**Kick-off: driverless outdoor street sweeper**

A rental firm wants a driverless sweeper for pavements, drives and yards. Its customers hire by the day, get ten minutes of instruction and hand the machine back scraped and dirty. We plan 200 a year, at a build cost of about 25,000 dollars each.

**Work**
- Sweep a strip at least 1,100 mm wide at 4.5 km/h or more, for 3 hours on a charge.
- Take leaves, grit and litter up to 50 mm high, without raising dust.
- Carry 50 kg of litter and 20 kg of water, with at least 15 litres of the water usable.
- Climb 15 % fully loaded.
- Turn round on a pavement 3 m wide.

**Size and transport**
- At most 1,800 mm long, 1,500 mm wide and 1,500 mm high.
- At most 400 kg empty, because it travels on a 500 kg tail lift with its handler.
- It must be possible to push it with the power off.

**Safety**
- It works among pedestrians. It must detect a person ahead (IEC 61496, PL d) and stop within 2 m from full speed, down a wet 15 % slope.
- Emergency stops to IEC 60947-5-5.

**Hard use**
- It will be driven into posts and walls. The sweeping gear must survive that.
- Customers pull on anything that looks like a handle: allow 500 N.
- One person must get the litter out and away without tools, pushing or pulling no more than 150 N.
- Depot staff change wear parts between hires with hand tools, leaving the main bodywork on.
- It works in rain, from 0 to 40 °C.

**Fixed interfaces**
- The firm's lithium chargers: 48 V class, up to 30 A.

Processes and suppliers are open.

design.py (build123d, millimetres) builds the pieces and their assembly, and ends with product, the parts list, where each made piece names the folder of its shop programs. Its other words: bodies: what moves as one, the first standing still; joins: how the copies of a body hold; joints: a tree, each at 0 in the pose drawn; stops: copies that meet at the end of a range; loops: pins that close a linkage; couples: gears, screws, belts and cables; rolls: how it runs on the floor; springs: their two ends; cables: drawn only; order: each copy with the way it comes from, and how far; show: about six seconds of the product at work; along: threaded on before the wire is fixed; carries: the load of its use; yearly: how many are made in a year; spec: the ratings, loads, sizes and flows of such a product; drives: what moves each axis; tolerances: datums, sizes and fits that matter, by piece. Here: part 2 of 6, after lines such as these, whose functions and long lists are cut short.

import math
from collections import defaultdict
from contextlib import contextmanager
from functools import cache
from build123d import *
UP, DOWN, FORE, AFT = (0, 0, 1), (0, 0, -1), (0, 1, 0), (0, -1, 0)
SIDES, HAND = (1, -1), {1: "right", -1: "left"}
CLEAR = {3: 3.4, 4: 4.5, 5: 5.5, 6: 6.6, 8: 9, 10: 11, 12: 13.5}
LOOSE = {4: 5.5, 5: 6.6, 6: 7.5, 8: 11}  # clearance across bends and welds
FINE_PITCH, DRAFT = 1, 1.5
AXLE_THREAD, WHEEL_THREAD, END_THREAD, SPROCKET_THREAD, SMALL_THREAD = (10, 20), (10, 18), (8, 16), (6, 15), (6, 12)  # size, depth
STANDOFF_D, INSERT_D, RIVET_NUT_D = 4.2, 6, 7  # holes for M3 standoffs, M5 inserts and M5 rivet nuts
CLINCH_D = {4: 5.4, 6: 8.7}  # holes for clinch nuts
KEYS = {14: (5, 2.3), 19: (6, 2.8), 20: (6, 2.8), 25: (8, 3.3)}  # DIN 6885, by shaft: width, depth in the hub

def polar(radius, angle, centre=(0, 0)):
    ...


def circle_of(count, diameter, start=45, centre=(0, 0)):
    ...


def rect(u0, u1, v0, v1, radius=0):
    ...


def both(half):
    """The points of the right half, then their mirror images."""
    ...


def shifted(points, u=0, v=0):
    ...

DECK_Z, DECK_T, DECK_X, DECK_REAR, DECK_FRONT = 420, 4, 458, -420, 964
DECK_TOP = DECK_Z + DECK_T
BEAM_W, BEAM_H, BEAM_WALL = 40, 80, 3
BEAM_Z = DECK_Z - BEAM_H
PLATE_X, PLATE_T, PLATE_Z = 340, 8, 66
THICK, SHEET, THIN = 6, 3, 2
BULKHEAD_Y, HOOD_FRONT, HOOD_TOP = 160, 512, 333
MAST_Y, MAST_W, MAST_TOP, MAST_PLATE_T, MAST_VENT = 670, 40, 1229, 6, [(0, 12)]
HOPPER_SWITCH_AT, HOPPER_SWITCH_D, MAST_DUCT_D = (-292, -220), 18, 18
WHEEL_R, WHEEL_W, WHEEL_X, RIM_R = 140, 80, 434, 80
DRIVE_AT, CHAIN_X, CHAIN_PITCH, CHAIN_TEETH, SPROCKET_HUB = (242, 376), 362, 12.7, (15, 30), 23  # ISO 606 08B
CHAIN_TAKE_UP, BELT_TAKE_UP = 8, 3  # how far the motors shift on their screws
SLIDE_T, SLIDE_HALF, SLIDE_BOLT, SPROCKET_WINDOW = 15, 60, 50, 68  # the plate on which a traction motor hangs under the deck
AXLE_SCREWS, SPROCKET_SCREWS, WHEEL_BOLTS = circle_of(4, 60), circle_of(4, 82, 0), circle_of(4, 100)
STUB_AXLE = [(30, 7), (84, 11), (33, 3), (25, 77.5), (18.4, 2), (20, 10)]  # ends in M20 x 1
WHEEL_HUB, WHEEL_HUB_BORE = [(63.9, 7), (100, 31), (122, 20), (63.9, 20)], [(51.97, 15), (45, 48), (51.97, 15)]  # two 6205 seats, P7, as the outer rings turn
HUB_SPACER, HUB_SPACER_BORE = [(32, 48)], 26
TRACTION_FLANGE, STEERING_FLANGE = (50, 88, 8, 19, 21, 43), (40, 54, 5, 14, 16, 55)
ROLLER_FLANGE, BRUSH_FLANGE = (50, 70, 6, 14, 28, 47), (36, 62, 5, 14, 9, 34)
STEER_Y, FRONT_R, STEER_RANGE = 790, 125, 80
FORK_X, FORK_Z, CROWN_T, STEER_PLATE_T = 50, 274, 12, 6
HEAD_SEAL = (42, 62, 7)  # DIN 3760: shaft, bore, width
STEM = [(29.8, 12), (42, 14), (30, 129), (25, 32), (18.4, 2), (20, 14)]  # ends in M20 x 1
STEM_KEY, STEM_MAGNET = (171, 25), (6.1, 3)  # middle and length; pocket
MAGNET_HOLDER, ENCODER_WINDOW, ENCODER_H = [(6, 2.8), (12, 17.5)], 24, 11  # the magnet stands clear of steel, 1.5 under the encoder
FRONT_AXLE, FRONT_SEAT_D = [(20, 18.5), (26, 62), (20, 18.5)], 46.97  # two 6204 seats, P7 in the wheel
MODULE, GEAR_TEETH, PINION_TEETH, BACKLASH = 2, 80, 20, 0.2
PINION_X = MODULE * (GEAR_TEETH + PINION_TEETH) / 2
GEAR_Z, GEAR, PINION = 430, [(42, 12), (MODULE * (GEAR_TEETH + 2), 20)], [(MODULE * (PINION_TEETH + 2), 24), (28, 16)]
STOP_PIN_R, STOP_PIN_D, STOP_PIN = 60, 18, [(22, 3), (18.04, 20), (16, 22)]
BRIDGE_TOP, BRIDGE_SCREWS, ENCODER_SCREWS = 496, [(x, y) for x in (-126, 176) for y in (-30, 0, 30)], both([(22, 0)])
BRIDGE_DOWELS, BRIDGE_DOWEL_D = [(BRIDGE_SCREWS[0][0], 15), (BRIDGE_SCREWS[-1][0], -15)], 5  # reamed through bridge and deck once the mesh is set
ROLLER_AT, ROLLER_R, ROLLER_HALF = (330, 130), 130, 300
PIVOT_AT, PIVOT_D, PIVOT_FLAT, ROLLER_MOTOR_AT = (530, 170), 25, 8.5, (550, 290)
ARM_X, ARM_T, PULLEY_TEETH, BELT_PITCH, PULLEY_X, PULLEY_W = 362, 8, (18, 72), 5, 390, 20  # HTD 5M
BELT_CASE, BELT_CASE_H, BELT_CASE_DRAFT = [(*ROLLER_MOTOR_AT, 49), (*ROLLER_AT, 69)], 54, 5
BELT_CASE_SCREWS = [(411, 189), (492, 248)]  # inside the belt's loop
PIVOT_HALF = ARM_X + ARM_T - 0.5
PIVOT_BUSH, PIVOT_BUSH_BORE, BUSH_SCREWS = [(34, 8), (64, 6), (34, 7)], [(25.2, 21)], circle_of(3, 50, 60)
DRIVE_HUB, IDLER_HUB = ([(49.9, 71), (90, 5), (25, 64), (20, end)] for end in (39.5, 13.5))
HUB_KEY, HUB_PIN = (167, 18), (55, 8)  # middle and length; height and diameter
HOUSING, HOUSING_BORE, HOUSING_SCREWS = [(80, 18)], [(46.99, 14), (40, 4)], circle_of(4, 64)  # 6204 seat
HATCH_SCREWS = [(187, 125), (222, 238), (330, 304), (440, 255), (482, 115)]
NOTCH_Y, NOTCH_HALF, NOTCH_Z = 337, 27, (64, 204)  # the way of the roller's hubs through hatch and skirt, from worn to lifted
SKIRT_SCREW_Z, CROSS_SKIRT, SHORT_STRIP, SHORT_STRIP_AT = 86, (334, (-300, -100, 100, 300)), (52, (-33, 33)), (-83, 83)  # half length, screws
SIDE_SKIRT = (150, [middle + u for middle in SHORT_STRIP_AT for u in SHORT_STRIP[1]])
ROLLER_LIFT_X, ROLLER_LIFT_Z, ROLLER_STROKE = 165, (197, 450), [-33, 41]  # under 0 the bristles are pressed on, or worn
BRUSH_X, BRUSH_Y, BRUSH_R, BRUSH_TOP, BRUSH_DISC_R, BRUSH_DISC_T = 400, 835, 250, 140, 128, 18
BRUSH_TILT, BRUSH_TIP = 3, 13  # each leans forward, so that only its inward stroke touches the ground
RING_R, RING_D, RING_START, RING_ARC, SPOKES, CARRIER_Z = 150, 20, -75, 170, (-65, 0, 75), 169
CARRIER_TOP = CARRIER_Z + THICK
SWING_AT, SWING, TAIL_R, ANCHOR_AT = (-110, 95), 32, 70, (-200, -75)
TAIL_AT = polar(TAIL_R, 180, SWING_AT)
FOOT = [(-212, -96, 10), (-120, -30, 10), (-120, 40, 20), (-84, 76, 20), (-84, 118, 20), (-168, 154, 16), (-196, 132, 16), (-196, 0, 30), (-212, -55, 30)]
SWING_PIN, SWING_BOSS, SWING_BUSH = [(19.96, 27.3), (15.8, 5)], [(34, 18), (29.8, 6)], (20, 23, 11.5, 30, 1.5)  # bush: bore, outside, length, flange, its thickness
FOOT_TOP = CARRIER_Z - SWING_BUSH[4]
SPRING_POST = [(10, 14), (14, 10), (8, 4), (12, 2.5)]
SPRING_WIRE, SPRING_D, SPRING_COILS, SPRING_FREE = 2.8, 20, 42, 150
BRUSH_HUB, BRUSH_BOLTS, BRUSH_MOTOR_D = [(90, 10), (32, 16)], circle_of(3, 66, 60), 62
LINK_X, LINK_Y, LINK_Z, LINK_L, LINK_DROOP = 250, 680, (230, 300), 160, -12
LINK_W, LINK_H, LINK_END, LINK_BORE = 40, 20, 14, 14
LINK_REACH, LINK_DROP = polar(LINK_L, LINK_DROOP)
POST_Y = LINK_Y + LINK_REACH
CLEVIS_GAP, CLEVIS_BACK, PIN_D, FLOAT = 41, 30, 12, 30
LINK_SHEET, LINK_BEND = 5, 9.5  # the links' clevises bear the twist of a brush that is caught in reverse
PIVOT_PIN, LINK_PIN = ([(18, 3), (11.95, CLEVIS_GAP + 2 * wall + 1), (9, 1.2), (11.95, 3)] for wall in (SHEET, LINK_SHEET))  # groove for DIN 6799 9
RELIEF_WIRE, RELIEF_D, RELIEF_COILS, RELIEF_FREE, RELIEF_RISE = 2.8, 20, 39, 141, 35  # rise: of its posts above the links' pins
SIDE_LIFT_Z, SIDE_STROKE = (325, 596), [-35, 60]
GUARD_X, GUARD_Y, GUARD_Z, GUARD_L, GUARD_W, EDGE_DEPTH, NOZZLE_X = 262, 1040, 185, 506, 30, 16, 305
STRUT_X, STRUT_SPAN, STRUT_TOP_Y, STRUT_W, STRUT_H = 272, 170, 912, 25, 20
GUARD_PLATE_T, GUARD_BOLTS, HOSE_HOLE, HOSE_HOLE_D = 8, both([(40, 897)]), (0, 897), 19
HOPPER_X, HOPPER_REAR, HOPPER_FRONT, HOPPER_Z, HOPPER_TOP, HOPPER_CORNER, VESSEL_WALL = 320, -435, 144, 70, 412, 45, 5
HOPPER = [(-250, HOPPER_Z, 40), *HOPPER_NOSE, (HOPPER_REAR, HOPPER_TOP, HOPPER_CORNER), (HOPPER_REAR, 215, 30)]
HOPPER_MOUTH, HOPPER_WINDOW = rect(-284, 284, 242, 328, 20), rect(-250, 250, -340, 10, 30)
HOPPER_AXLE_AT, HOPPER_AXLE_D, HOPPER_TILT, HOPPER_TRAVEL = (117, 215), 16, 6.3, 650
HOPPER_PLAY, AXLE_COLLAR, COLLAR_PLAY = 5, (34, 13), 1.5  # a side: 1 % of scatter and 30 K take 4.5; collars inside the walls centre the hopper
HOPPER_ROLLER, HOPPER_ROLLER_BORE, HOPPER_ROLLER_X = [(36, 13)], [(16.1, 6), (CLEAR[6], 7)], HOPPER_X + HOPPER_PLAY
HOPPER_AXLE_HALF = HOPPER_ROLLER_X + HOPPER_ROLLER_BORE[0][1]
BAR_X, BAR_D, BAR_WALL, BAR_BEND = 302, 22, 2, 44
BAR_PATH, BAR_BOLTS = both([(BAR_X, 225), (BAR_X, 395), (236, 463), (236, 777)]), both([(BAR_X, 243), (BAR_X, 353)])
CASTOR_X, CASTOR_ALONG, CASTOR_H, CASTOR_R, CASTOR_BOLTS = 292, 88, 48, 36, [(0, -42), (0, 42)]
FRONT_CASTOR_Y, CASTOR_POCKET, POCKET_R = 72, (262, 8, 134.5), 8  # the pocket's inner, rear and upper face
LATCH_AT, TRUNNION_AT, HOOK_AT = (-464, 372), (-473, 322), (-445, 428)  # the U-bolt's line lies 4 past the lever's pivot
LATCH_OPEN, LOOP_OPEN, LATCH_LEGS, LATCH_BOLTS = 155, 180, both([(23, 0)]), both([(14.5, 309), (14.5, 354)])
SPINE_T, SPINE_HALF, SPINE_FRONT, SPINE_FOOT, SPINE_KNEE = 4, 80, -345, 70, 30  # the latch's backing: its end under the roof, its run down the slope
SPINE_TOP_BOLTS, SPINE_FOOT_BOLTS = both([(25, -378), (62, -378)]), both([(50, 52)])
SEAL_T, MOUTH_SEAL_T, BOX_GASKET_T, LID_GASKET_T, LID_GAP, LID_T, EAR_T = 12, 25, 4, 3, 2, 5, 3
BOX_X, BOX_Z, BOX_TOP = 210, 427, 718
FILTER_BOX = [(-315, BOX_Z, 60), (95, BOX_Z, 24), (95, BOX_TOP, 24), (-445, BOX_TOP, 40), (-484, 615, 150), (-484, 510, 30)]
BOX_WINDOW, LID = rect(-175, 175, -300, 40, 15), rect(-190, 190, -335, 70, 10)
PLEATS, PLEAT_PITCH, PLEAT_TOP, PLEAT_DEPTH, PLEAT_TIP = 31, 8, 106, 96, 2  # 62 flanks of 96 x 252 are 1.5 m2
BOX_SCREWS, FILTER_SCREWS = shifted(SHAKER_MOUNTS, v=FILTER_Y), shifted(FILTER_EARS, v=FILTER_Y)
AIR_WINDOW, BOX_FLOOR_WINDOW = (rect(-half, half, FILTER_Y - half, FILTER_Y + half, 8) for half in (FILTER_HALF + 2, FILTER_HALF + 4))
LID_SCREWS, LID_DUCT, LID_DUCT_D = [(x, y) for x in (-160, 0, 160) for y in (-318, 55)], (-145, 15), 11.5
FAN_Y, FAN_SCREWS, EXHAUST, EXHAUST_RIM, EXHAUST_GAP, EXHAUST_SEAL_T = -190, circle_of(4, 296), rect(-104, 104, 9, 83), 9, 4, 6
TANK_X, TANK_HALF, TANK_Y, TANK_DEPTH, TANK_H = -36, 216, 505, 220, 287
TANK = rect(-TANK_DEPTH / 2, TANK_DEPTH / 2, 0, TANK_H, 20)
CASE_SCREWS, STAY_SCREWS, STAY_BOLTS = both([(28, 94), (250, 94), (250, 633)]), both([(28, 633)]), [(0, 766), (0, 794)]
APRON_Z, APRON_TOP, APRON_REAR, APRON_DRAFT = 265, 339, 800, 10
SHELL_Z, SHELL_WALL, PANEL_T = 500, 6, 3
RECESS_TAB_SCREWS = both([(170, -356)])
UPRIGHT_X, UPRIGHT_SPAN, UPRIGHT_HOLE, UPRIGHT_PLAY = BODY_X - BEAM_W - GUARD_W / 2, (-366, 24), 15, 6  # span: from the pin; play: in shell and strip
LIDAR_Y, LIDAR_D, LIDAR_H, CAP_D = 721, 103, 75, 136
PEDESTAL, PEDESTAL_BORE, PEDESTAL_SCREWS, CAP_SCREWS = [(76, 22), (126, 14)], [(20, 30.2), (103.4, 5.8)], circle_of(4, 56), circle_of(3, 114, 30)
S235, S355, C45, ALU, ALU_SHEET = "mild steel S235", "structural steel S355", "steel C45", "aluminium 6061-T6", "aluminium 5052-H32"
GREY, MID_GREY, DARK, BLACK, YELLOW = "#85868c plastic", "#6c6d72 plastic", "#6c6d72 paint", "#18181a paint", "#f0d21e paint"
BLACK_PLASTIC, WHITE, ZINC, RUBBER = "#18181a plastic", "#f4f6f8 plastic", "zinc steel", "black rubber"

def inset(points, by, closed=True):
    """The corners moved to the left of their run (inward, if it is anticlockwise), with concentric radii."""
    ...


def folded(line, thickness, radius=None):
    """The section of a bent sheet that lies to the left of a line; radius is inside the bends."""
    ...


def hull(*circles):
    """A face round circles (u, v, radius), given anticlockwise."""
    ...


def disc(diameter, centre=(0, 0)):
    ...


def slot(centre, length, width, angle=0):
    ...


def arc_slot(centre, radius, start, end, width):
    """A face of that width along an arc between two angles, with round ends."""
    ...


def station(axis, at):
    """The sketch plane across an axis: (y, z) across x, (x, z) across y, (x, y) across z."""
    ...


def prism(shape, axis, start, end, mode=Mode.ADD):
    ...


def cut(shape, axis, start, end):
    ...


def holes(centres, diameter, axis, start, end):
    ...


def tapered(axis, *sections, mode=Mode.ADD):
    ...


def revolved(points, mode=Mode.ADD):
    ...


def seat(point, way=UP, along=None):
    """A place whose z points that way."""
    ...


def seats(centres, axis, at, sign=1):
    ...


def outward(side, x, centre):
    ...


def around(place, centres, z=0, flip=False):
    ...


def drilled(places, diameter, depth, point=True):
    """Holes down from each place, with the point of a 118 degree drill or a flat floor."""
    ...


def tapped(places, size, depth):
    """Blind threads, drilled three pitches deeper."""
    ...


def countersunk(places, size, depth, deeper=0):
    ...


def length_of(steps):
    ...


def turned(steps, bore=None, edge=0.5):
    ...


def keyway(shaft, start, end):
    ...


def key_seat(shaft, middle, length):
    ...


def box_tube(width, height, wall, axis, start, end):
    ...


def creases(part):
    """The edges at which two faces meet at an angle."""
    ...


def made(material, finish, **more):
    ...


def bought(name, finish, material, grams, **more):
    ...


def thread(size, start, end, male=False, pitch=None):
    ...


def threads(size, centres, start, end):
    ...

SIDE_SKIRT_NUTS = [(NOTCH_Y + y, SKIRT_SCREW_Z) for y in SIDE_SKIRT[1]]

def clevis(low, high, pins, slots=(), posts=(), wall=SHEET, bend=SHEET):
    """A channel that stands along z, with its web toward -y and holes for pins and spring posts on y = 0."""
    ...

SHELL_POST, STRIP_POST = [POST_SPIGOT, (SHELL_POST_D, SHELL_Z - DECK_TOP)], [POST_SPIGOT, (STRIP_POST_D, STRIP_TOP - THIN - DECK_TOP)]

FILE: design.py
@made(S235, BLACK)
def make_strip_post():
    with BuildPart() as post:
        turned(STRIP_POST)
        tapped([Pos(0, 0, length_of(STRIP_POST))], *SMALL_THREAD)
    return post.part


@made(S235, BLACK)
def make_handle_upright():
    with BuildPart() as upright:
        box_tube(GUARD_W, GUARD_W, THIN, "z", *UPRIGHT_SPAN)
        cut(disc(UPRIGHT_HOLE), "x", -GUARD_W, GUARD_W)
    return upright.part


@made(S235, BLACK)
def make_mast():
    with BuildPart() as mast:
        box_tube(MAST_W, MAST_W, BEAM_WALL, "z", 0, MAST_TOP - BEAM_Z)
        holes(MAST_VENT, CLEAR[6], "y", 0, MAST_W)
        holes(shifted(STAY_BOLTS, v=-BEAM_Z), LOOSE[6], "y", -MAST_W, MAST_W)
    return mast.part


@made(S235, BLACK)
def make_mast_plate():
    with BuildPart() as plate:
        prism(rect(-36, 36, MAST_Y - 26 - LIDAR_Y, 31, 8), "z", 0, MAST_PLATE_T)
        cut(disc(MAST_DUCT_D), "z", 0, MAST_PLATE_T)
        holes(PEDESTAL_SCREWS, 5, "z", 0, MAST_PLATE_T)
    return plate.part


# Motors: the flange lies on z = 0 and the shaft points along +z

END_SCREW = {14: 5, 19: 8}


def flange_threads(flange):
    return threads(flange[2], circle_of(4, flange[1]), 0, -12)


def shaft_threads(flange):
    return threads(END_SCREW[flange[3]], [(0, 0)], flange[5], flange[5] - 18)


def motor_face(flange):
    pilot, circle, screw, shaft = flange[:4]
    prism(disc(pilot), "z", 0, 3)
    cut(disc(shaft + 4.06), "z", -30, 3)
    holes(circle_of(4, circle), screw, "z", -12, 0)


def motor_shaft(flange):
    shaft, shoulder, length = flange[3:]
    width, depth = KEYS[shaft]
    with BuildPart() as output:
        prism(disc(shaft + 4), "z", -29.9, shoulder)
        prism(disc(shaft), "z", shoulder, length)
        prism(rect(0, shaft / 2 + depth - 0.3, -width / 2, width / 2), "z", shoulder + 1, length - 1)
        cut(disc(END_SCREW[shaft]), "z", length - 18, length)
    return output.part


# Traction

TRACTION = "brushless planetary gear motor 48 V 750 W, 15:1, 200 rpm, 34 N m, with encoder and 4 N m spring brake with hand release, IP65"


@bought(TRACTION, BLACK, ALU, 6200, threads=flange_threads(TRACTION_FLANGE))
def make_traction_motor():
    with BuildPart() as motor:
        prism(rect(-40, 40, -40, 40, 6), "z", -85, 0)
        prism(rect(-38, 38, -38, 38, 10), "z", -240, -85)
        prism(disc(70), "z", -290, -240)
        motor_face(TRACTION_FLANGE)
    return motor.part


@bought(TRACTION, "steel", C45, 200, threads=shaft_threads(TRACTION_FLANGE))
def make_traction_shaft():
    return motor_shaft(TRACTION_FLANGE)


def slide_threads():
    return seats(both([(SLIDE_BOLT, SLIDE_T / 2)]), "y", DECK_Z - DRIVE_AT[1])


def slide_screws():
    return seats(circle_of(4, TRACTION_FLANGE[1]), "z", SLIDE_T)


@cache
def slide_blank():
    with BuildPart() as blank:
        prism(rect(-SLIDE_HALF, SLIDE_HALF, HOOD_TOP + 1 - DRIVE_AT[1], DECK_Z - DRIVE_AT[1], 2), "z", 0, SLIDE_T)
        cut(disc(TRACTION_FLANGE[0] + 0.3), "z", 0, SLIDE_T)
    return blank.part


@made(ALU, "aluminium")
def make_motor_slide():
    with BuildPart() as slide:
        add(slide_blank())
        countersunk(slide_screws(), TRACTION_FLANGE[2], SLIDE_T)
        tapped(slide_threads(), *END_THREAD)
    return slide.part


def pitch_radius(teeth):
    return CHAIN_PITCH / 2 / math.sin(math.pi / teeth)


def sprocket_teeth(teeth):
    prism(disc(2 * pitch_radius(teeth) + 4), "z", 0, 7)
    holes(circle_of(teeth, 2 * pitch_radius(teeth)), 8.6, "z", 0, 7)


@bought("sprocket 08B-1, 15 teeth, bore 19 with keyway", "blackened steel", C45, 260)
def make_drive_sprocket():
    with BuildPart() as sprocket:
        sprocket_teeth(CHAIN_TEETH[0])
        prism(disc(42), "z", 0, SPROCKET_HUB)
        cut(disc(19), "z", 0, SPROCKET_HUB)
        keyway(19, 0, SPROCKET_HUB)
    return sprocket.part


@bought("plate sprocket 08B-1, 30 teeth, bore 64", "blackened steel", C45, 430)
def make_wheel_sprocket():
    with BuildPart() as sprocket:
        sprocket_teeth(CHAIN_TEETH[1])
        cut(disc(64), "z", 0, 7)
        holes(SPROCKET_SCREWS, CLEAR[6], "z", 0, 7)
        countersunk(seats(SPROCKET_SCREWS, "z", 0, -1), 6, 7)
    return sprocket.part


@bought("roller chain 08B-1, 76 links", "blackened steel", C45, 670)
def make_chain():  # drawn as a band, without its links
    def loop(out):
        return hull((*DRIVE_AT, pitch_radius(CHAIN_TEETH[0]) + out), (0, WHEEL_R, pitch_radius(CHAIN_TEETH[1]) + out))
    with BuildPart() as chain:
        prism(loop(5.9), "x", -6, 6)
        cut(loop(-5.9), "x", -6, 6)
        cut(loop(2), "x", -3.9, 3.9)
    return chain.part


@made(C45, ZINC, threads=[thread(20, (0, 0, length_of(STUB_AXLE[:-1])), (0, 0, length_of(STUB_AXLE)), True, FINE_PITCH)])
def make_stub_axle():
    with BuildPart() as axle:
        turned(STUB_AXLE)
        countersunk(seats(AXLE_SCREWS, "z", length_of(STUB_AXLE[:2])), 8, STUB_AXLE[1][1])
    return axle.part


@made(ALU, "aluminium")
def make_wheel_hub():
    with BuildPart() as hub:
        turned(WHEEL_HUB, WHEEL_HUB_BORE)
        tapped(seats(SPROCKET_SCREWS, "z", WHEEL_HUB[0][1], -1), *SPROCKET_THREAD)
        tapped(seats(WHEEL_BOLTS, "z", length_of(WHEEL_HUB[:3])), *WHEEL_THREAD)
    return hub.part


@made(S235, "steel")
def make_hub_spacer():
    with BuildPart() as spacer:
        turned(HUB_SPACER)
        cut(disc(HUB_SPACER_BORE), "z", 0, length_of(HUB_SPACER))
    return spacer.part


def tyre(radius):
    half = WHEEL_W / 2
    wall = [(RIM_R, half - 4), (RIM_R + 10, half, 6), (radius - 26, half), (radius - 24, half - 2), (radius - 22, half), (radius, half, 14)]
    tread = [point for z in (16, 0, -16) for point in ((radius, z + 2), (radius - 4, z + 1.5), (radius - 4, z - 1.5), (radius, z - 2))]
    with BuildPart() as rubber:
        revolved(wall + tread + [(p[0], -p[1], *p[2:]) for p in wall[::-1]])
    return rubber.part


REAR_WHEEL, FRONT_WHEEL = "wheel 280 x 80, solid rubber tyre on a dished steel rim, 4 holes on 100", "wheel 250 x 80, solid rubber tyre on an aluminium centre with 6204 seats"


@bought(REAR_WHEEL, RUBBER, "rubber NR", 3700)
def make_rear_tyre():
    return tyre(WHEEL_R)


@bought(REAR_WHEEL, "#3c3e44 paint", S235, 1900)
def make_rear_rim():
    with BuildPart() as rim:
        revolved([(0, 31), (35, 31, 8), (36, -9), (68, -9, 4), (RIM_R - 4, 36), (RIM_R, 36), (RIM_R, -36), (RIM_R - 3, -36), (RIM_R - 3, -14), (32, -14), (32, 28, 5), (0, 28)])
        holes(WHEEL_BOLTS, CLEAR[10], "z", -14, -9)
    return rim.part


# Steering

@bought(FRONT_WHEEL, RUBBER, "rubber NR", 2600)
def make_front_tyre():
    return tyre(FRONT_R)


@bought(FRONT_WHEEL, "#3c3e44 paint", ALU, 1400)
def make_front_rim():
    half = [(20, 31), (FRONT_SEAT_D / 2, 31), (FRONT_SEAT_D / 2, 45), (32, 45), (34, 6, 4), (RIM_R - 7, 6, 4), (RIM_R - 5, 36), (RIM_R, 36)]
    with BuildPart() as rim:
        revolved(half + [(p[0], -p[1], *p[2:]) for p in half[::-1]])
    return rim.part


@made(C45, ZINC)
def make_front_axle():
    with BuildPart() as axle:
        turned(FRONT_AXLE)
        tapped([seat((0, 0, 0), DOWN), Pos(0, 0, length_of(FRONT_AXLE))], *AXLE_THREAD)
    return axle.part


@made(S235, BLACK)
def make_fork_crown():
    with BuildPart() as crown:
        prism(rect(-FORK_X - 16, FORK_X + 16, -54, 54, 6), "z", 0, CROWN_T)
        cut(disc(STEM[0][0] + 0.4), "z", 0, CROWN_T)
    return crown.part


@made(S235, BLACK)
def make_fork_leg():
    with BuildPart() as leg:
        prism(both([(24, -26, 22), (48, FORK_Z - FRONT_R)]), "z", 0, PLATE_T)
        cut(disc(CLEAR[10]), "z", 0, PLATE_T)
    return leg.part


@made(S355, BLACK, threads=[thread(20, (0, 0, length_of(STEM[:-1])), (0, 0, length_of(STEM)), True, FINE_PITCH)])
def make_steering_stem():
    with BuildPart() as stem:
        turned(STEM)
        key_seat(STEM[3][0], *STEM_KEY)
        drilled([Pos(0, 0, length_of(STEM))], *STEM_MAGNET, point=False)
    return stem.part


@made(ALU, "aluminium")
def make_magnet_holder():
    with BuildPart() as holder:
        turned(MAGNET_HOLDER)
        drilled([Pos(0, 0, length_of(MAGNET_HOLDER))], *STEM_MAGNET, point=False)
    return holder.part


TAPER_BEARING = "tapered roller bearing 30206, 30 x 62 x 17.25"  # packed with lithium grease as it goes in


@bought(TAPER_BEARING, "steel", "bearing steel 100Cr6", 130)
def make_taper_bearing_cone():
    with BuildPart() as cone:
        revolved([(15, 1.25), (22.3, 1.25), (26, 17.25), (15, 17.25)])
    return cone.part


@bought(TAPER_BEARING, "steel", "bearing steel 100Cr6", 100)
def make_taper_bearing_cup():
    with BuildPart() as cup:
        revolved([(22.05, 0), (31, 0), (31, 14), (25.29, 14)])
    return cup.part


@bought("shaft seal DIN 3760 AS 42 x 62 x 7, NBR, with dust lip", RUBBER, "rubber NBR", 22)
def make_head_seal():  # pressed in flush with the head tube's end
    lip, rim, width = HEAD_SEAL[0] / 2, HEAD_SEAL[1] / 2, HEAD_SEAL[2]
    with BuildPart() as seal:
        revolved(rect(lip, rim, -width, 0))
        revolved(rect(lip + 2, rim - 2, -width, -2), Mode.SUBTRACT)
        revolved(rect(lip, lip + 2, -width, 1 - width), Mode.SUBTRACT)
    return seal.part


def cut_teeth(teeth, start, end):
    """Involute gaps, 20 degrees, with a tooth on +x."""
    pitch, pressure = MODULE * teeth / 2, math.radians(20)
    base, root, tip = pitch * math.cos(pressure), pitch - 1.25 * MODULE, pitch + MODULE + 0.5

    def flank(radius, sign):
        roll = math.acos(min(base / radius, 1))
        half = (math.pi * MODULE / 2 + BACKLASH) / (2 * pitch) - (math.tan(pressure) - pressure) + (math.tan(roll) - roll)
        return polar(radius, 180 / teeth + sign * math.degrees(half))

    low = max(base, root)
    with BuildSketch() as gap:
        with BuildLine():
            for sign in SIDES:
                Spline([flank(low + (tip - low) * f, sign) for f in (0, 0.1, 0.3, 0.6, 1)])
                if root < base:
                    Line(flank(root, sign), flank(base, sign))
            for radius in (root, tip):
                Line(flank(radius, 1), flank(radius, -1))
        make_face()
    cut(Sketch([Rot(0, 0, 360 * k / teeth) * gap.face() for k in range(teeth)]), "z", start, end)


@made(C45, "blackened steel")
def make_steering_gear():
    with BuildPart() as gear:
        turned(GEAR, [(STEM[3][0], length_of(GEAR))])
        cut_teeth(GEAR_TEETH, GEAR[0][1], length_of(GEAR))
        keyway(STEM[3][0], 0, length_of(GEAR))
        holes([(0, STOP_PIN_R)], STOP_PIN_D, "z", 0, length_of(GEAR))
    return gear.part


@made("alloy steel 42CrMo4", "blackened steel")
def make_steering_pinion():
    with BuildPart() as pinion:
        turned(PINION, [(STEERING_FLANGE[3], length_of(PINION))])
        cut_teeth(PINION_TEETH, 0, PINION[0][1])
        keyway(STEERING_FLANGE[3], 0, length_of(PINION))
    return pinion.part


@made(C45, ZINC)
def make_stop_pin():
    with BuildPart() as pin:
        turned(STOP_PIN)
    return pin.part


@made(S235, BLACK)
def make_steering_bridge():
    top, left, right = BRIDGE_TOP - DECK_TOP - THICK, BRIDGE_SCREWS[0][0], BRIDGE_SCREWS[-1][0]
    with BuildPart() as bridge:
        prism(folded([(left - 14, 0), (left + 28, 0), (left + 28, top), (right - 28, top), (right - 28, 0), (right + 14, 0)], THICK), "y", -45, 45)
        holes(BRIDGE_SCREWS, LOOSE[6], "z", 0, THICK)
        holes([(PINION_X, 0)], STEERING_FLANGE[0] + 0.3, "z", top, top + THICK)
        holes(circle_of(4, STEERING_FLANGE[1], centre=(PINION_X, 0)), CLEAR[5], "z", top, top + THICK)
        holes(ENCODER_SCREWS, CLEAR[4], "z", top, top + THICK)
        cut(disc(ENCODER_WINDOW), "z", top, top + THICK)
        holes(BRIDGE_DOWELS, BRIDGE_DOWEL_D, "z", 0, THICK)
    return bridge.part


STEERING = "brushless servo gear motor 48 V 200 W, planetary 50:1, 28 N m, with encoder, IP65"


@bought(STEERING, BLACK, ALU, 2400, threads=flange_threads(STEERING_FLANGE))
def make_steering_motor():
    with BuildPart() as motor:
        prism(disc(66), "z", -80, 0)
        prism(rect(-30, 30, -30, 30, 8), "z", -195, -80)
        motor_face(STEERING_FLANGE)
    return motor.part


@bought(STEERING, "steel", C45, 120, threads=shaft_threads(STEERING_FLANGE))
def make_steering_shaft():
    return motor_shaft(STEERING_FLANGE)


@bought("absolute magnetic encoder, contactless, 14 bit, CAN, 24 V", BLACK_PLASTIC, ALU, 60, threads=threads(4, ENCODER_SCREWS, 0, -ENCODER_H))
def make_steering_encoder():
    with BuildPart() as encoder:
        prism(slot((0, 0), 56, 34), "z", -ENCODER_H, 0)
        holes(ENCODER_SCREWS, 4, "z", -ENCODER_H, 0)
    return encoder.part


# Main roller

@bought("roller brush 260 x 600, polypropylene tufts on a core with 50 bores and drive slots", "#2b2b30 plastic", "PP", 3200)
def make_roller_brush():
    rows = [polar(radius, 36 * k + turn) for k in range(10) for radius, turn in ((45, -7), (ROLLER_R, -5), (ROLLER_R, 5), (45, 7))]
    with BuildPart() as roller:
        prism(rows, "z", 4 - ROLLER_HALF, ROLLER_HALF - 4)
        prism(disc(94), "z", -ROLLER_HALF, ROLLER_HALF)
        cut(disc(50), "z", -ROLLER_HALF, ROLLER_HALF)
        for side in SIDES:
            cut(rect(-37, 37, -4.1, 4.1), "z", side * (ROLLER_HALF - 24), side * ROLLER_HALF)
    return roller.part


def roller_hub(steps, keyed):
    with BuildPart() as hub:
        turned(steps)
        holes([(0, HUB_PIN[0])], HUB_PIN[1], "x", -30, 30)
        tapped([Pos(0, 0, length_of(steps))], *END_THREAD)
        if keyed:
            key_seat(steps[-1][0], *HUB_KEY)
    return hub.part


@made(C45, ZINC)
def make_roller_drive_hub():
    return roller_hub(DRIVE_HUB, True)


@made(C45, ZINC)
def make_roller_idler_hub():
    return roller_hub(IDLER_HUB, False)


@made(ALU, "aluminium")
def make_bearing_housing():
    with BuildPart() as housing:
        turned(HOUSING, HOUSING_BORE)
        holes(HOUSING_SCREWS, CLEAR[6], "z", 0, length_of(HOUSING))
    return housing.part


def roller_arm(*lobes):
    prism(hull((*PIVOT_AT, 30), *lobes), "z", 0, ARM_T)
    with BuildSketch() as flatted:
        with Locations(PIVOT_AT):
            Circle(PIVOT_D / 2 + 0.1)
            Rectangle(2 * PIVOT_D, 2 * PIVOT_FLAT + 0.2, mode=Mode.INTERSECT)
    cut(flatted.sketch, "z", 0, ARM_T)
    holes([ROLLER_AT], HOUSING_BORE[1][0], "z", 0, ARM_T)
    holes(shifted(HOUSING_SCREWS, *ROLLER_AT), 6, "z", 0, ARM_T)


@made(S235, ZINC)
def make_idler_arm():
    with BuildPart() as arm:
        roller_arm((*ROLLER_AT, 44))
    return arm.part


@made(S235, ZINC)
def make_drive_arm():
    with BuildPart() as arm:
        roller_arm(*BELT_CASE)
        holes([ROLLER_MOTOR_AT], ROLLER_FLANGE[0] + BELT_TAKE_UP, "z", 0, ARM_T)
        holes(circle_of(4, ROLLER_FLANGE[1], centre=ROLLER_MOTOR_AT), ROLLER_FLANGE[2] + BELT_TAKE_UP, "z", 0, ARM_T)
        holes(BELT_CASE_SCREWS, 6, "z", 0, ARM_T)
    return arm.part


@made(S355, ZINC)
def make_pivot_shaft():
    with BuildPart() as shaft:
        prism(disc(PIVOT_D), "x", -PIVOT_HALF, PIVOT_HALF)
        for side in SIDES:
            for up in SIDES:
                cut(rect(-PIVOT_D, PIVOT_D, up * PIVOT_FLAT, up * PIVOT_D), "x", side * ARM_X, side * PIVOT_HALF)
        tapped([outward(side, PIVOT_HALF, (0, 0)) for side in SIDES], *END_THREAD)
    return shaft.part


@made(S235, ZINC)
def make_lift_lever():
    eye = (LINK_Y - PIVOT_AT[0], ROLLER_LIFT_Z[0] - PIVOT_AT[1] + FLOAT / 2)
    with BuildPart() as lever:
        prism(hull((0, 0, 15), *((eye[0], eye[1] - up * FLOAT / 2, 18) for up in SIDES)), "x", -SHEET / 2, SHEET / 2)
        cut(disc(PIVOT_D + 0.3), "x", -SHEET, SHEET)
        cut(slot(eye, PIN_D + 0.2 + FLOAT, PIN_D + 0.2, 90), "x", -SHEET, SHEET)
    return lever.part


@made("phosphor bronze", "bronze")
def make_pivot_bush():
    with BuildPart() as bush:
        turned(PIVOT_BUSH, PIVOT_BUSH_BORE)
        holes(BUSH_SCREWS, CLEAR[6], "z", 0, length_of(PIVOT_BUSH))
    return bush.part


ROLLER_MOTOR = "brushless motor 48 V 800 W, 2400 rpm, 3.2 N m, with Hall encoder, IP65"


@bought(ROLLER_MOTOR, BLACK, ALU, 4300, threads=flange_threads(ROLLER_FLANGE))
def make_roller_motor():
    with BuildPart() as motor:
        prism(disc(86), "z", -180, 0)
        motor_face(ROLLER_FLANGE)
    return motor.part


@bought(ROLLER_MOTOR, "steel", C45, 150, threads=shaft_threads(ROLLER_FLANGE))
def make_roller_motor_shaft():
    return motor_shaft(ROLLER_FLANGE)


def pulley_diameter(teeth):
    return teeth * BELT_PITCH / math.pi - 1.1


@bought("timing pulley HTD 5M-15, 18 teeth, flanged, bore 14 with keyway", "steel", C45, 70)
def make_motor_pulley():
    with BuildPart() as pulley:
        prism(disc(pulley_diameter(PULLEY_TEETH[0])), "z", 0, 20)
        for z in (0, 18.5):
            prism(disc(34), "z", z, z + 1.5)
        cut(disc(14), "z", 0, 20)
        keyway(14, 0, 20)
    return pulley.part


@bought("timing pulley HTD 5M-15, 72 teeth, bore 20 with keyway", "aluminium", ALU, 380)
def make_roller_pulley():
    rim = pulley_diameter(PULLEY_TEETH[1]) / 2
    with BuildPart() as pulley:
        revolved([(10, -6), (14, -6), (14, -1), (19, -1), (19, 10), (rim - 8, 10), (rim - 8, 0), (rim, 0), (rim, 20), (10, 20)])
        keyway(20, -6, 20)
    return pulley.part


def pulley_circles(out):
    return [(*centre, pulley_diameter(teeth) / 2 + out) for centre, teeth in zip((ROLLER_MOTOR_AT, ROLLER_AT), PULLEY_TEETH)]


@bought("toothed belt HTD 5M-15, 775 long", RUBBER, "rubber CR", 50)
def make_roller_belt():  # belt and pulleys are drawn without their teeth
    with BuildPart() as belt:
        prism(hull(*pulley_circles(1.8)), "x", -7.5, 7.5)
        cut(hull(*pulley_circles(0)), "x", -7.5, 7.5)
    return belt.part


@cache
def belt_case_form(wall=0):
    """The belt case's outer body, run on past its rim; with its wall taken off, the forming tool."""
    wider = 12 * math.tan(math.radians(BELT_CASE_DRAFT)) - 0.9 * wall
    with BuildPart() as form:
        extrude(station("x", 12) * hull(*((y, z, radius + wider) for y, z, radius in BELT_CASE)), wall - BELT_CASE_H - 12, taper=BELT_CASE_DRAFT)
        fillet(form.edges().group_by(Axis.X)[0], 8 - wall)
    return form.part


@made("ABS", BLACK_PLASTIC)
def make_belt_case():  # with the arm, it shuts the belt off from grit and fingers
    with BuildPart() as case:
        add(belt_case_form())
        add(belt_case_form(PANEL_T), mode=Mode.SUBTRACT)
        split(bisect_by=station("x", -0.5), keep=Keep.BOTTOM)  # it seats on its spacers, and drains at the rim
        holes(BELT_CASE_SCREWS, CLEAR[6], "x", -BELT_CASE_H, 0)
    return case.part

@made(S235, BLACK)
def make_tunnel_hatch():
    with BuildPart() as hatch:
        prism([(176, PLATE_Z, 5), (495, PLATE_Z, 5), (495, 215, 20), (410, 320, 20), (270, 320, 20), (176, 213, 20)], "z", 0, SHEET)
        cut(rect(NOTCH_Y - NOTCH_HALF, NOTCH_Y + NOTCH_HALF, 0, NOTCH_Z[1], 16), "z", 0, SHEET)
        holes(HATCH_SCREWS, CLEAR[6], "z", 0, SHEET)
        holes(SIDE_SKIRT_NUTS, CLINCH_D[6], "z", 0, SHEET)
    return hatch.part


def skirt_strip(skirt, below, thickness):
    with BuildPart() as strip:
        prism(rect(-skirt[0], skirt[0], -below, 12, 2), "z", 0, thickness)
        holes([(u, 0) for u in skirt[1]], LOOSE[6], "z", 0, thickness)
    return strip.part


@made("rubber NR", RUBBER)
def make_side_skirt():
    with BuildPart() as skirt:
        add(skirt_strip(SIDE_SKIRT, SKIRT_SCREW_Z - 2, SHEET))
        prism(rect(SIDE_SKIRT[0] - 4, HOOD_FRONT - NOTCH_Y, 2 - SKIRT_SCREW_Z, 12), "z", 0, SHEET)  # on to the tunnel's front wall
        cut(rect(-NOTCH_HALF, NOTCH_HALF, *(z - SKIRT_SCREW_Z for z in NOTCH_Z), 16), "z", 0, SHEET)
    return skirt.part


@made("rubber NR", RUBBER)
def make_cross_skirt():
    return skirt_strip(CROSS_SKIRT, SKIRT_SCREW_Z - 2, SHEET)


@made("rubber NR", RUBBER)
def make_front_skirt():  # its fingers let litter and air in
    with BuildPart() as skirt:
        add(skirt_strip(CROSS_SKIRT, SKIRT_SCREW_Z - 15, SHEET))
        cut(Sketch([slot((x, -70), 100, 4, 90) for x in range(-280, 281, 56)]), "z", 0, SHEET)
    return skirt.part


@made(S235, ZINC)
def make_side_skirt_strip():
    return skirt_strip(SHORT_STRIP, 12, THIN)


@made(S235, ZINC)
def make_cross_skirt_strip():
    return skirt_strip(CROSS_SKIRT, 12, THIN)


# Lifts: the actuator hangs from its upper eye along -z

ACTUATOR = "linear actuator 24 V 30 W, stroke 100, 1000 N, 15 mm/s, self-locking lead screw, end switches and potentiometer, IP65"


@bought(ACTUATOR, "aluminium", ALU, 890)
def make_lift_actuator():
    with BuildPart() as case:
        prism(disc(22), "x", -LINK_W / 2, LINK_W / 2)
        prism(rect(-12, 12, -9, 9), "z", -20, 0)
        prism(rect(-18, 18, -16, 58, 12), "z", -55, -20)
        prism(disc(30), "z", -193, -55)
        prism(disc(34, (0, 39)), "z", -135, -55)
        cut(disc(20.1), "z", -193, -58)
        cut(disc(PIN_D + 0.05), "x", -LINK_W, LINK_W)
    return case.part


@bought(ACTUATOR, "chrome", "stainless steel 304", 230)
def make_lift_rod():
    with BuildPart() as rod:
        prism(disc(22), "x", -LINK_W / 2, LINK_W / 2)
        prism(disc(20), "z", 0, 152)
        cut(disc(PIN_D + 0.05), "x", -LINK_W, LINK_W)
    return rod.part


@made("stainless steel 303", "stainless steel")
def make_pivot_pin():
    with BuildPart() as pin:
        turned(PIVOT_PIN)
    return pin.part


@made("stainless steel 303", "stainless steel")
def make_link_pin():
    with BuildPart() as pin:
        turned(LINK_PIN)
    return pin.part


# Side brushes

@made(ALU, "aluminium")
def make_brush_link():
    with BuildPart() as link:
        prism(rect(-LINK_END, LINK_L + LINK_END, -LINK_H / 2, LINK_H / 2), "x", -LINK_W / 2, LINK_W / 2)
        holes([(0, 0), (LINK_L, 0)], LINK_BORE, "x", -LINK_W, LINK_W)
    return link.part


@bought("wrapped plain bush 12 x 14 x 15, PTFE lined", "bronze", "phosphor bronze", 5)
def make_link_bush():
    with BuildPart() as bush:
        revolved(rect(PIN_D / 2 + 0.02, LINK_BORE / 2 + 0.02, 0, 15))
    return bush.part


@made(S355, ZINC)
def make_brush_carrier():
    with BuildPart() as plate:
        prism(hull((0, 0, 46), (*SWING_AT, 20)), "z", 0, THICK)
        prism(hull((*TAIL_AT, 13), (*SWING_AT, 18)), "z", 0, THICK)
        for angle in SPOKES:
            prism(slot(polar(RING_R / 2, angle), RING_R + 24, 24, angle), "z", 0, THICK)
        cut(disc(BRUSH_FLANGE[0] + 0.3), "z", 0, THICK)
        holes(circle_of(4, BRUSH_FLANGE[1]), CLEAR[5], "z", 0, THICK)
        holes([SWING_AT], SWING_PIN[1][0] + 0.2, "z", 0, THICK)
        holes([TAIL_AT], SPRING_POST[0][0] + 0.2, "z", 0, THICK)
    return plate.part


@made(S355, ZINC)
def make_carrier_foot():  # the ends of its slot stop the swing
    play = math.degrees(0.5 / TAIL_R)
    with BuildPart() as foot:
        prism(FOOT, "z", 0, THICK)
        cut(arc_slot(SWING_AT, TAIL_R, 180 - SWING + play, 180 - play, SPRING_POST[0][0] + 1), "z", 0, THICK)
        holes([SWING_AT], SWING_BOSS[1][0] + 0.2, "z", 0, THICK)
        holes([ANCHOR_AT], SPRING_POST[0][0] + 0.2, "z", 0, THICK)
    return foot.part


@made(S355, ZINC)
def make_swing_boss():
    with BuildPart() as boss:
        turned(SWING_BOSS, [(SWING_BUSH[1], length_of(SWING_BOSS))])
    return boss.part


@bought("flanged plain bush 20 x 23 x 11.5, PTFE lined", "bronze", "phosphor bronze", 13)
def make_swing_bush():
    bore, outside, length, flange, thickness = SWING_BUSH
    with BuildPart() as bush:
        revolved(rect(bore / 2, outside / 2 + 0.02, thickness - length, 0))
        revolved(rect(bore / 2, flange / 2, 0, thickness))
    return bush.part


@made(S355, ZINC)
def make_swing_pin():
    with BuildPart() as pin:
        turned(SWING_PIN)
        tapped([seat((0, 0, 0), DOWN)], *END_THREAD)
    return pin.part


@made(S355, ZINC)
def make_spring_post():
    with BuildPart() as post:
        turned(SPRING_POST)
    return post.part


def spring_hooks(side=1):
    """Where the spring's hooks bear in the grooves of their posts, from the brush's axis."""
    (_, collar), (groove, width) = SPRING_POST[1:3]
    anchor, tail = (Vector(side * x, y, z + collar + width / 2) for (x, y), z in ((ANCHOR_AT, FOOT_TOP), (TAIL_AT, CARRIER_TOP)))
    beyond = (tail - anchor).normalized() * groove / 2
    return anchor - beyond, tail + beyond


SPRING_FITTED = round(math.dist(*spring_hooks()), 1)


@made("stainless steel 304", "stainless steel")
def make_swing_spring():  # coils and hooks are drawn as a tube
    with BuildPart() as spring:
        revolved(rect(SPRING_D / 2 - SPRING_WIRE, SPRING_D / 2, 0, SPRING_FITTED))
    return spring.part


def relief_posts(side=1):
    """The relief spring's posts, in the inner cheeks of the link bracket and of the carrier post."""
    x = LINK_X - CLEVIS_GAP / 2 - LINK_SHEET + SPRING_POST[0][1]
    return [outward(side, x, (y, z + RELIEF_RISE)) * Rot(180, 0, 0) for y, z in ((LINK_Y, LINK_Z[1]), (POST_Y, LINK_Z[0] + LINK_DROP))]


def relief_hooks(side=1):
    groove, width = SPRING_POST[2]
    fixed, pulled = ((post * Pos(0, 0, length_of(SPRING_POST[:2]) + width / 2)).position for post in relief_posts(side))
    beyond = (pulled - fixed).normalized() * groove / 2
    return fixed - beyond, pulled + beyond


RELIEF_FITTED = round(math.dist(*relief_hooks()), 1)


@made("stainless steel 304", "stainless steel")
def make_relief_spring():  # coils and hooks are drawn as a tube
    with BuildPart() as spring:
        revolved(rect(RELIEF_D / 2 - RELIEF_WIRE, RELIEF_D / 2, 0, RELIEF_FITTED))
    return spring.part


@made(S355, ZINC)
def make_carrier_post():
    lean = math.radians(BRUSH_TILT)
    toe, heel = ((y, CARRIER_TOP + (FOOT_TOP - CARRIER_TOP) / math.cos(lean) + (y + BRUSH_Y - POST_Y) * math.tan(lean)) for y in (20, LINK_SHEET + LINK_BEND + 1 - CLEVIS_BACK))
    with BuildPart() as post:
        add(clevis(FOOT_TOP - THICK, SIDE_LIFT_Z[0] + 17, [z + LINK_DROP for z in LINK_Z], SIDE_LIFT_Z[:1], [LINK_Z[0] + LINK_DROP + RELIEF_RISE], LINK_SHEET, LINK_BEND))
        cut([(-40, 0), (toe[0], 0), toe, heel, (-40, heel[1])], "x", -CLEVIS_GAP, CLEVIS_GAP)
    return post.part


@made(S235, ZINC)
def make_brush_ring():
    with BuildPart() as ring:
        with BuildSketch(Plane.XZ.rotated((0, 0, -RING_ARC / 2))):
            with Locations((RING_R, 0)):
                Circle(RING_D / 2)
                Circle(RING_D / 2 - THIN, mode=Mode.SUBTRACT)
        revolve(axis=Axis.Z, revolution_arc=RING_ARC)
    return ring.part


BRUSH_MOTOR = "brushless gear motor 48 V 90 W, 20:1, 140 rpm, 5 N m, with Hall encoder and overload clutch, IP65"


@bought(BRUSH_MOTOR, "aluminium", ALU, 2100, threads=flange_threads(BRUSH_FLANGE))
def make_brush_motor():
    with BuildPart() as motor:
        prism(rect(-34, 34, -34, 34, 8), "z", -40, 0)
        prism(disc(BRUSH_MOTOR_D), "z", -95, -40)
        motor_face(BRUSH_FLANGE)
    return motor.part


@bought(BRUSH_MOTOR, "steel", C45, 100, threads=shaft_threads(BRUSH_FLANGE))
def make_brush_shaft():
    return motor_shaft(BRUSH_FLANGE)


@made(C45, ZINC)
def make_brush_hub():
    with BuildPart() as hub:
        turned(BRUSH_HUB, [(BRUSH_FLANGE[3], length_of(BRUSH_HUB))])
        keyway(BRUSH_FLANGE[3], 0, length_of(BRUSH_HUB))
        holes(BRUSH_BOLTS, 8, "z", 0, BRUSH_HUB[0][1])
    return hub.part


@bought("side brush 500, nylon tufts in a polypropylene disc, 3 holes on 66", "#34323c plastic", "PA6", 1400)
def make_side_brush():  # bristles are drawn as solid tufts, here and on the roller
    tufts, under = 64, BRUSH_TOP - BRUSH_DISC_T
    with BuildPart() as tuft:
        tapered("z", (BRUSH_TIP, rect(BRUSH_R - 32, BRUSH_R, -8, 8)), (under + 4, rect(BRUSH_DISC_R - 18, BRUSH_DISC_R - 4, -4, 4)))
    with BuildPart() as brush:
        revolved([(20, under), (BRUSH_DISC_R + 2, under), (BRUSH_DISC_R - 4, BRUSH_TOP), (20, BRUSH_TOP)])
        with PolarLocations(0, tufts):
            add(tuft.part)
        holes(BRUSH_BOLTS, CLEAR[8], "z", under, BRUSH_TOP)
    return brush.part


@made(S235, "#33363c paint")
def make_guard_bar():
    with BuildPart() as bar:
        box_tube(GUARD_W, GUARD_W, THIN, "x", -GUARD_L / 2, GUARD_L / 2)
        cut(disc(CLEAR[8], (NOZZLE_X - GUARD_X, 0)), "z", -GUARD_W, GUARD_W)
    return bar.part


@bought("pressure-sensitive safety edge 24 x 16 x 506 (ISO 13856-2), self-adhesive, 8.2 kOhm, IP67", RUBBER, "rubber EPDM", 133)
def make_safety_edge():
    with BuildPart() as edge:
        prism([(0, -11), (EDGE_DEPTH, -12, 9), (EDGE_DEPTH, 12, 9), (0, 11)], "x", -GUARD_L / 2, GUARD_L / 2)
    return edge.part


STRUT_RUN, STRUT_RISE = GUARD_Y - GUARD_W / 2 - STRUT_TOP_Y, APRON_Z - GUARD_PLATE_T - GUARD_Z
STRUT_L, STRUT_SLOPE = math.hypot(STRUT_RUN, STRUT_RISE), math.degrees(math.atan2(STRUT_RISE, STRUT_RUN))


@made(S235, "#33363c paint")
def make_guard_strut():
    with BuildPart() as strut:
        box_tube(STRUT_W, STRUT_H, THIN, "y", -30, STRUT_L + 30)
        split(bisect_by=Plane((0, 0, 0), z_dir=(0, *polar(1, STRUT_SLOPE - 90))))
        split(bisect_by=Plane((0, STRUT_L, 0), z_dir=(0, *polar(1, STRUT_SLOPE + 180))))
    return strut.part


@made(S235, "#33363c paint")
def make_guard_plate():
    with BuildPart() as plate:
        prism(rect(-108, 108, STRUT_TOP_Y - 32, STRUT_TOP_Y + 28, 8), "z", 0, GUARD_PLATE_T)
        holes(GUARD_BOLTS, CLEAR[8], "z", 0, GUARD_PLATE_T)
        holes([HOSE_HOLE], HOSE_HOLE_D, "z", 0, GUARD_PLATE_T)
    return plate.part


@bought("ribbed plug for square tube 30 x 2", BLACK_PLASTIC, "LDPE", 6)
def make_tube_plug():  # its ribs are drawn as squeezed
    section = rect(-GUARD_W / 2, GUARD_W / 2, -GUARD_W / 2, GUARD_W / 2, 2 * THIN)
    with BuildPart() as plug:
        prism(section, "z", 0, 4)
        prism(inset(section, THIN), "z", -14, 0)
    return plug.part


@bought("mist nozzle with M8 bulkhead stem and hose tail", "stainless steel", "stainless steel 303", 25, threads=[thread(8, (0, 0, -20), (0, 0, -42), True)])
def make_spray_nozzle():
    with BuildPart() as nozzle:
        revolved([(1.5, -54), (3, -54), (3, -42), (4, -42), (4, 0), (8, 0), (8, 12), (4, 20), (1.5, 20)])
    return nozzle.part


# Hopper, filter and water: rotomoulded vessels

@cache
def vessel(profile, half, edge, wall=0):
    """The room inside a mould, or, with wall, inside the moulding."""
    with BuildPart() as form:
        prism(inset(profile, wall), "x", wall - half, half - wall)
        fillet(form.edges().filter_by(Axis.X, reverse=True), edge - wall)
    return form.part


@cache
def hopper_form(wall=0):
    """The hopper, with a pocket for a castor in each lower front corner."""
    x, y, z = CASTOR_POCKET
    with BuildPart() as pocket:
        prism(rect(x - wall, HOPPER_X + 30, y - wall, HOPPER_FRONT + 30), "z", 0, z + wall)
        fillet(pocket.edges(), POCKET_R + wall)
    with BuildPart() as form:
        add(vessel(tuple(HOPPER), HOPPER_X, 10, wall))
        add([pocket.part, pocket.part.mirror(Plane.YZ)], mode=Mode.SUBTRACT)
        fillet(creases(form.part), POCKET_R - wall)
    return form.part


def filter_box_form(wall=0):
    return vessel(tuple(FILTER_BOX), BOX_X, 20, wall)


def tank_form(wall=0):
    return vessel(tuple(TANK), TANK_HALF, 16, wall)


def castor_seats():
    """Rear right, rear left, front right, front left."""
    foot, knee = Vector(0, *HOPPER[0][:2]), Vector(0, *HOPPER[-1][:2])
    slope = (knee - foot).normalized()
    rear = [seat(foot + slope * CASTOR_ALONG + Vector(side * CASTOR_X, 0, 0), (0, -slope.Z, slope.Y)) for side in SIDES]
    return rear + seats(both([(CASTOR_X, FRONT_CASTOR_Y)]), "z", CASTOR_POCKET[2], -1)


def spine_bolts():
    """Their places on the hopper's roof, and on the slope under its tail."""
    foot, knee = Vector(0, *HOPPER[0][:2]), Vector(0, *HOPPER[-1][:2])
    slope = (knee - foot).normalized()
    return seats(SPINE_TOP_BOLTS, "z", HOPPER_TOP) + [seat(knee - slope * down + Vector(x, 0, 0), (0, -slope.Z, slope.Y)) for x, down in SPINE_FOOT_BOLTS]


def hopper_holes():
    castors = [bolt for castor in castor_seats() for bolt in around(castor, CASTOR_BOLTS)]
    return {
        LOOSE[6]: seats(BAR_BOLTS, "y", HOPPER_REAR, -1),
        CLEAR[5]: seats(LATCH_BOLTS, "y", HOPPER_REAR, -1) + castors + spine_bolts(),
        CLEAR[8]: seats([HOPPER_SWITCH_AT], "z", HOPPER_TOP),
        HOPPER_AXLE_D + 0.5: [outward(side, HOPPER_X, HOPPER_AXLE_AT) for side in SIDES],
    }


@made("HDPE", BLACK_PLASTIC)
def make_hopper():
    with BuildPart() as hopper:
        add(hopper_form())
        add(hopper_form(VESSEL_WALL), mode=Mode.SUBTRACT)
        cut(HOPPER_MOUTH, "y", HOPPER_FRONT - 10, HOPPER_FRONT)
        cut(HOPPER_WINDOW, "z", HOPPER_TOP - 10, HOPPER_TOP)
        for diameter, places in hopper_holes().items():
            drilled(places, diameter, VESSEL_WALL + 2)
    return hopper.part


@made(ALU_SHEET, "aluminium")
def make_latch_spine():  # it takes the latch's overhang into roof and floor, so that each wall is loaded only in its plane
    foot, *_, corner, knee = (Vector(point[:2]) for point in inset(HOPPER, VESSEL_WALL))
    down, across = (foot - knee).normalized(), HOPPER_CORNER - VESSEL_WALL
    line = [Vector(SPINE_FRONT, corner.Y), corner + (across, 0), corner - (0, across), knee + (0, SPINE_KNEE), knee + down * SPINE_KNEE, knee + down * SPINE_FOOT]
    with BuildPart() as spine:
        prism(folded([(point.X, point.Y) for point in line], SPINE_T, 6), "x", -SPINE_HALF, SPINE_HALF)
        drilled(seats(LATCH_BOLTS, "y", HOPPER_REAR, -1) + spine_bolts(), CLEAR[5], VESSEL_WALL + SPINE_T + 1)
    return spine.part


def axle_ends():
    return [outward(side, HOPPER_AXLE_HALF, (0, 0)) for side in SIDES]


@made("stainless steel 304", "stainless steel")
def make_hopper_axle():
    with BuildPart() as axle:
        prism(disc(HOPPER_AXLE_D), "x", -HOPPER_AXLE_HALF, HOPPER_AXLE_HALF)
        tapped(axle_ends(), *SMALL_THREAD)
    return axle.part


@made("acetal (POM)", BLACK_PLASTIC)
def make_hopper_roller():
    with BuildPart() as roller:
        turned(HOPPER_ROLLER)
        drilled([seat((0, 0, 0), DOWN)], *HOPPER_ROLLER_BORE[0], point=False)
        countersunk([Pos(0, 0, length_of(HOPPER_ROLLER))], 6, HOPPER_ROLLER_BORE[1][1])
    return roller.part


@bought("slit clamp collar 16 x 34 x 13 with its screw", "stainless steel", "stainless steel 303", 68)
def make_axle_collar():  # slit and screw aren't drawn
    return make_ring(HOPPER_AXLE_D, AXLE_COLLAR[0], 0, AXLE_COLLAR[1])


@bought("coded magnet for the hopper switch, head 24 x 2, with M8 stud", "stainless steel", "stainless steel 304", 14, threads=[thread(8, (0, 0, 0), (0, 0, -18), True)])
def make_switch_magnet():
    with BuildPart() as target:
        prism(disc(24), "z", 0, 2)
        prism(disc(8), "z", -18, 0)
    return target.part


@made(S355, BLACK)
def make_hopper_bar():
    with BuildPart() as bar:
        with BuildLine(Plane.XZ) as path:
            FilletPolyline(BAR_PATH, radius=BAR_BEND)
        with BuildSketch(Plane((BAR_PATH[0][0], 0, BAR_PATH[0][1]))):
            Circle(BAR_D / 2)
            Circle(BAR_D / 2 - BAR_WALL, mode=Mode.SUBTRACT)
        sweep(path=path.wire())
        holes(BAR_BOLTS, CLEAR[6], "y", -BAR_D, BAR_D)
    return bar.part


BAR_BOLT_Z, BAR_BOLT_HALF = ((BAR_BOLTS[1][1] + sign * BAR_BOLTS[0][1]) / 2 for sign in SIDES)


@made(S235, ZINC)
def make_bar_backing():
    with BuildPart() as plate:
        prism(rect(-32, 8, -BAR_BOLT_HALF - 10, BAR_BOLT_HALF + 10, 5), "y", 0, SHEET)
        holes([(0, sign * BAR_BOLT_HALF) for sign in SIDES], LOOSE[6], "y", 0, SHEET)
    return plate.part


@bought("ribbed plug for round tube 22 x 2", BLACK_PLASTIC, "LDPE", 3)
def make_round_plug():  # its ribs are drawn as squeezed
    with BuildPart() as plug:
        prism(disc(BAR_D), "z", 0, 3)
        prism(disc(BAR_D - 2 * BAR_WALL + 0.08), "z", -12, 0)
    return plug.part


CASTOR = "fixed castor 72 x 24 with two-hole plate"


@bought(CASTOR, BLACK, S235, 140)
def make_castor_fork():
    with BuildPart() as fork:
        prism(rect(-18, 18, -52, 52, 6), "z", 0, 3)
        holes(CASTOR_BOLTS, CLEAR[5], "z", 0, 3)
        for side in SIDES:
            prism(both([(26, 3), (9, CASTOR_H + 10, 8)]), "x", side * 13, side * 16)
        prism(disc(8, (0, CASTOR_H)), "x", -20, 20)
    return fork.part


@bought(CASTOR, "#9a948e plastic", "PA6", 90)
def make_castor_wheel():
    with BuildPart() as wheel:
        revolved([(4.05, -12.7), (CASTOR_R, -12, 8), (CASTOR_R, 12, 8), (4.05, 12.7)])
    return wheel.part


LATCH = "over-centre toggle latch with trunnion and plastic grip, 3000 N"
U_BOLT_L, U_BOLT_END = math.dist(TRUNNION_AT, HOOK_AT), -18


@bought(LATCH, ZINC, S235, 150)
def make_latch_base():
    back = HOPPER_REAR - LATCH_AT[0] - EAR_T
    with BuildPart() as base:
        prism(rect(-29, 29, -71, -6, 3), "y", back, back + EAR_T)
        for side in SIDES:
            prism([(back, -64), (back, -10), (8, 9, 4), (-9, 9, 6), (-9, -10, 4), (4, -30, 4), (4, -64)], "x", side * 5.3, side * 8.3)
        prism(rect(4, back, -64, -58), "x", -5.3, 5.3)
        prism(disc(6), "x", -8.3, 8.3)
        holes(shifted(LATCH_BOLTS, v=-LATCH_AT[1]), CLEAR[5], "y", back, back + EAR_T)
    return base.part


@bought(LATCH, ZINC, S235, 65)
def make_latch_lever():
    y, z = (a - b for a, b in zip(TRUNNION_AT, LATCH_AT))
    with BuildPart() as lever:
        prism([(4, -95), (4, -12), (8, -6), (8, 8, 6), (-8, 8, 6), (y - 12, z, 10), (-4, -70), (-4, -95)], "x", -5, 5)
        cut(disc(6.1), "x", -5, 5)
        cut(disc(12.1, (y, z)), "x", -5, 5)
    return lever.part


@bought(LATCH, ZINC, S235, 55)
def make_latch_trunnion():
    with BuildPart() as trunnion:
        prism(disc(12), "x", -5.2, 5.2)
        for side in SIDES:
            prism(rect(-6, 6, -6, 6, 1), "x", side * 5.2, side * 29)
        holes(LATCH_LEGS, 6.4, "z", -6, 6)
    return trunnion.part


@bought("U-bolt M6, 46 between its legs, with two set nuts", ZINC, C45, 62, threads=[thread(6, (*leg, 6), (*leg, U_BOLT_END), True) for leg in LATCH_LEGS])
def make_latch_loop():
    half = LATCH_LEGS[0][0]
    with BuildPart() as bolt:
        with BuildLine(Plane.XZ) as path:
            FilletPolyline(both([(half, U_BOLT_END), (half, U_BOLT_L)]), radius=12)
        sweep(Pos(half, 0, U_BOLT_END) * disc(6), path.wire())
        for leg in LATCH_LEGS:
            prism(circle_of(6, 11.5, 30, leg), "z", 6, 9.2)
    return bolt.part


@bought(LATCH, "#f0d21e plastic", "PVC", 25)
def make_latch_grip():
    with BuildPart() as grip:
        prism(both([(19, -200, 4), (19, -189, 4), (10, -186, 3), (10, -95, 3)]), "y", -7, 7)
    return grip.part


# Soft foam: the top seal is squeezed from 12 to 8, the mouth seal from 25 to 16, so that it also meets a hopper 1 % short
TOP_SEAL, MOUTH_SEAL = [inset(HOPPER_WINDOW, by) for by in (-10, -26)], [inset(HOPPER_MOUTH, by) for by in (-2, -24)]


def gasket(inner, outer, thickness, screws=(), hole=0):
    with BuildPart() as seal:
        prism(outer, "z", 0, thickness)
        cut(inner, "z", 0, thickness)
        if screws:
            holes(screws, hole, "z", 0, thickness)
    return seal.part


@made("foam", RUBBER)
def make_hopper_top_seal():
    return gasket(*TOP_SEAL, SEAL_T)


@made("foam", RUBBER)
def make_hopper_mouth_seal():
    return gasket(*MOUTH_SEAL, MOUTH_SEAL_T)


@made("foam", RUBBER)
def make_filter_box_gasket():
    return gasket(BOX_FLOOR_WINDOW, rect(-185, 185, -300, 68, 10), BOX_GASKET_T, BOX_SCREWS + FILTER_SCREWS, CLEAR[12])


@made("foam", RUBBER)
def make_fan_plate_gasket():
    return gasket(BOX_WINDOW, LID, LID_GASKET_T, LID_SCREWS, CLEAR[8])


@made("foam", RUBBER)
def make_exhaust_gasket():
    return gasket(EXHAUST, inset(EXHAUST, -EXHAUST_RIM), EXHAUST_SEAL_T)


def filter_box_holes():
    return {CLEAR[12]: seats(BOX_SCREWS + FILTER_SCREWS, "z", BOX_Z, -1), INSERT_D: seats(LID_SCREWS + RECESS_TAB_SCREWS, "z", BOX_TOP)}


@made("HDPE", "#686b74 plastic")
def make_filter_box():
    with BuildPart() as box:
        add(filter_box_form())
        add(filter_box_form(VESSEL_WALL), mode=Mode.SUBTRACT)
        cut(BOX_FLOOR_WINDOW, "z", BOX_Z, BOX_Z + 10)
        cut(BOX_WINDOW, "z", BOX_TOP - 10, BOX_TOP)
        for diameter, places in filter_box_holes().items():
            drilled(places, diameter, VESSEL_WALL + 2)
    return box.part


def pleated(half, count):
    """A row of that many pleats or notches, each given by its right half."""
    return [point for k in range(count) for point in shifted(both(half)[::-1], (k - (count - 1) / 2) * PLEAT_PITCH)]
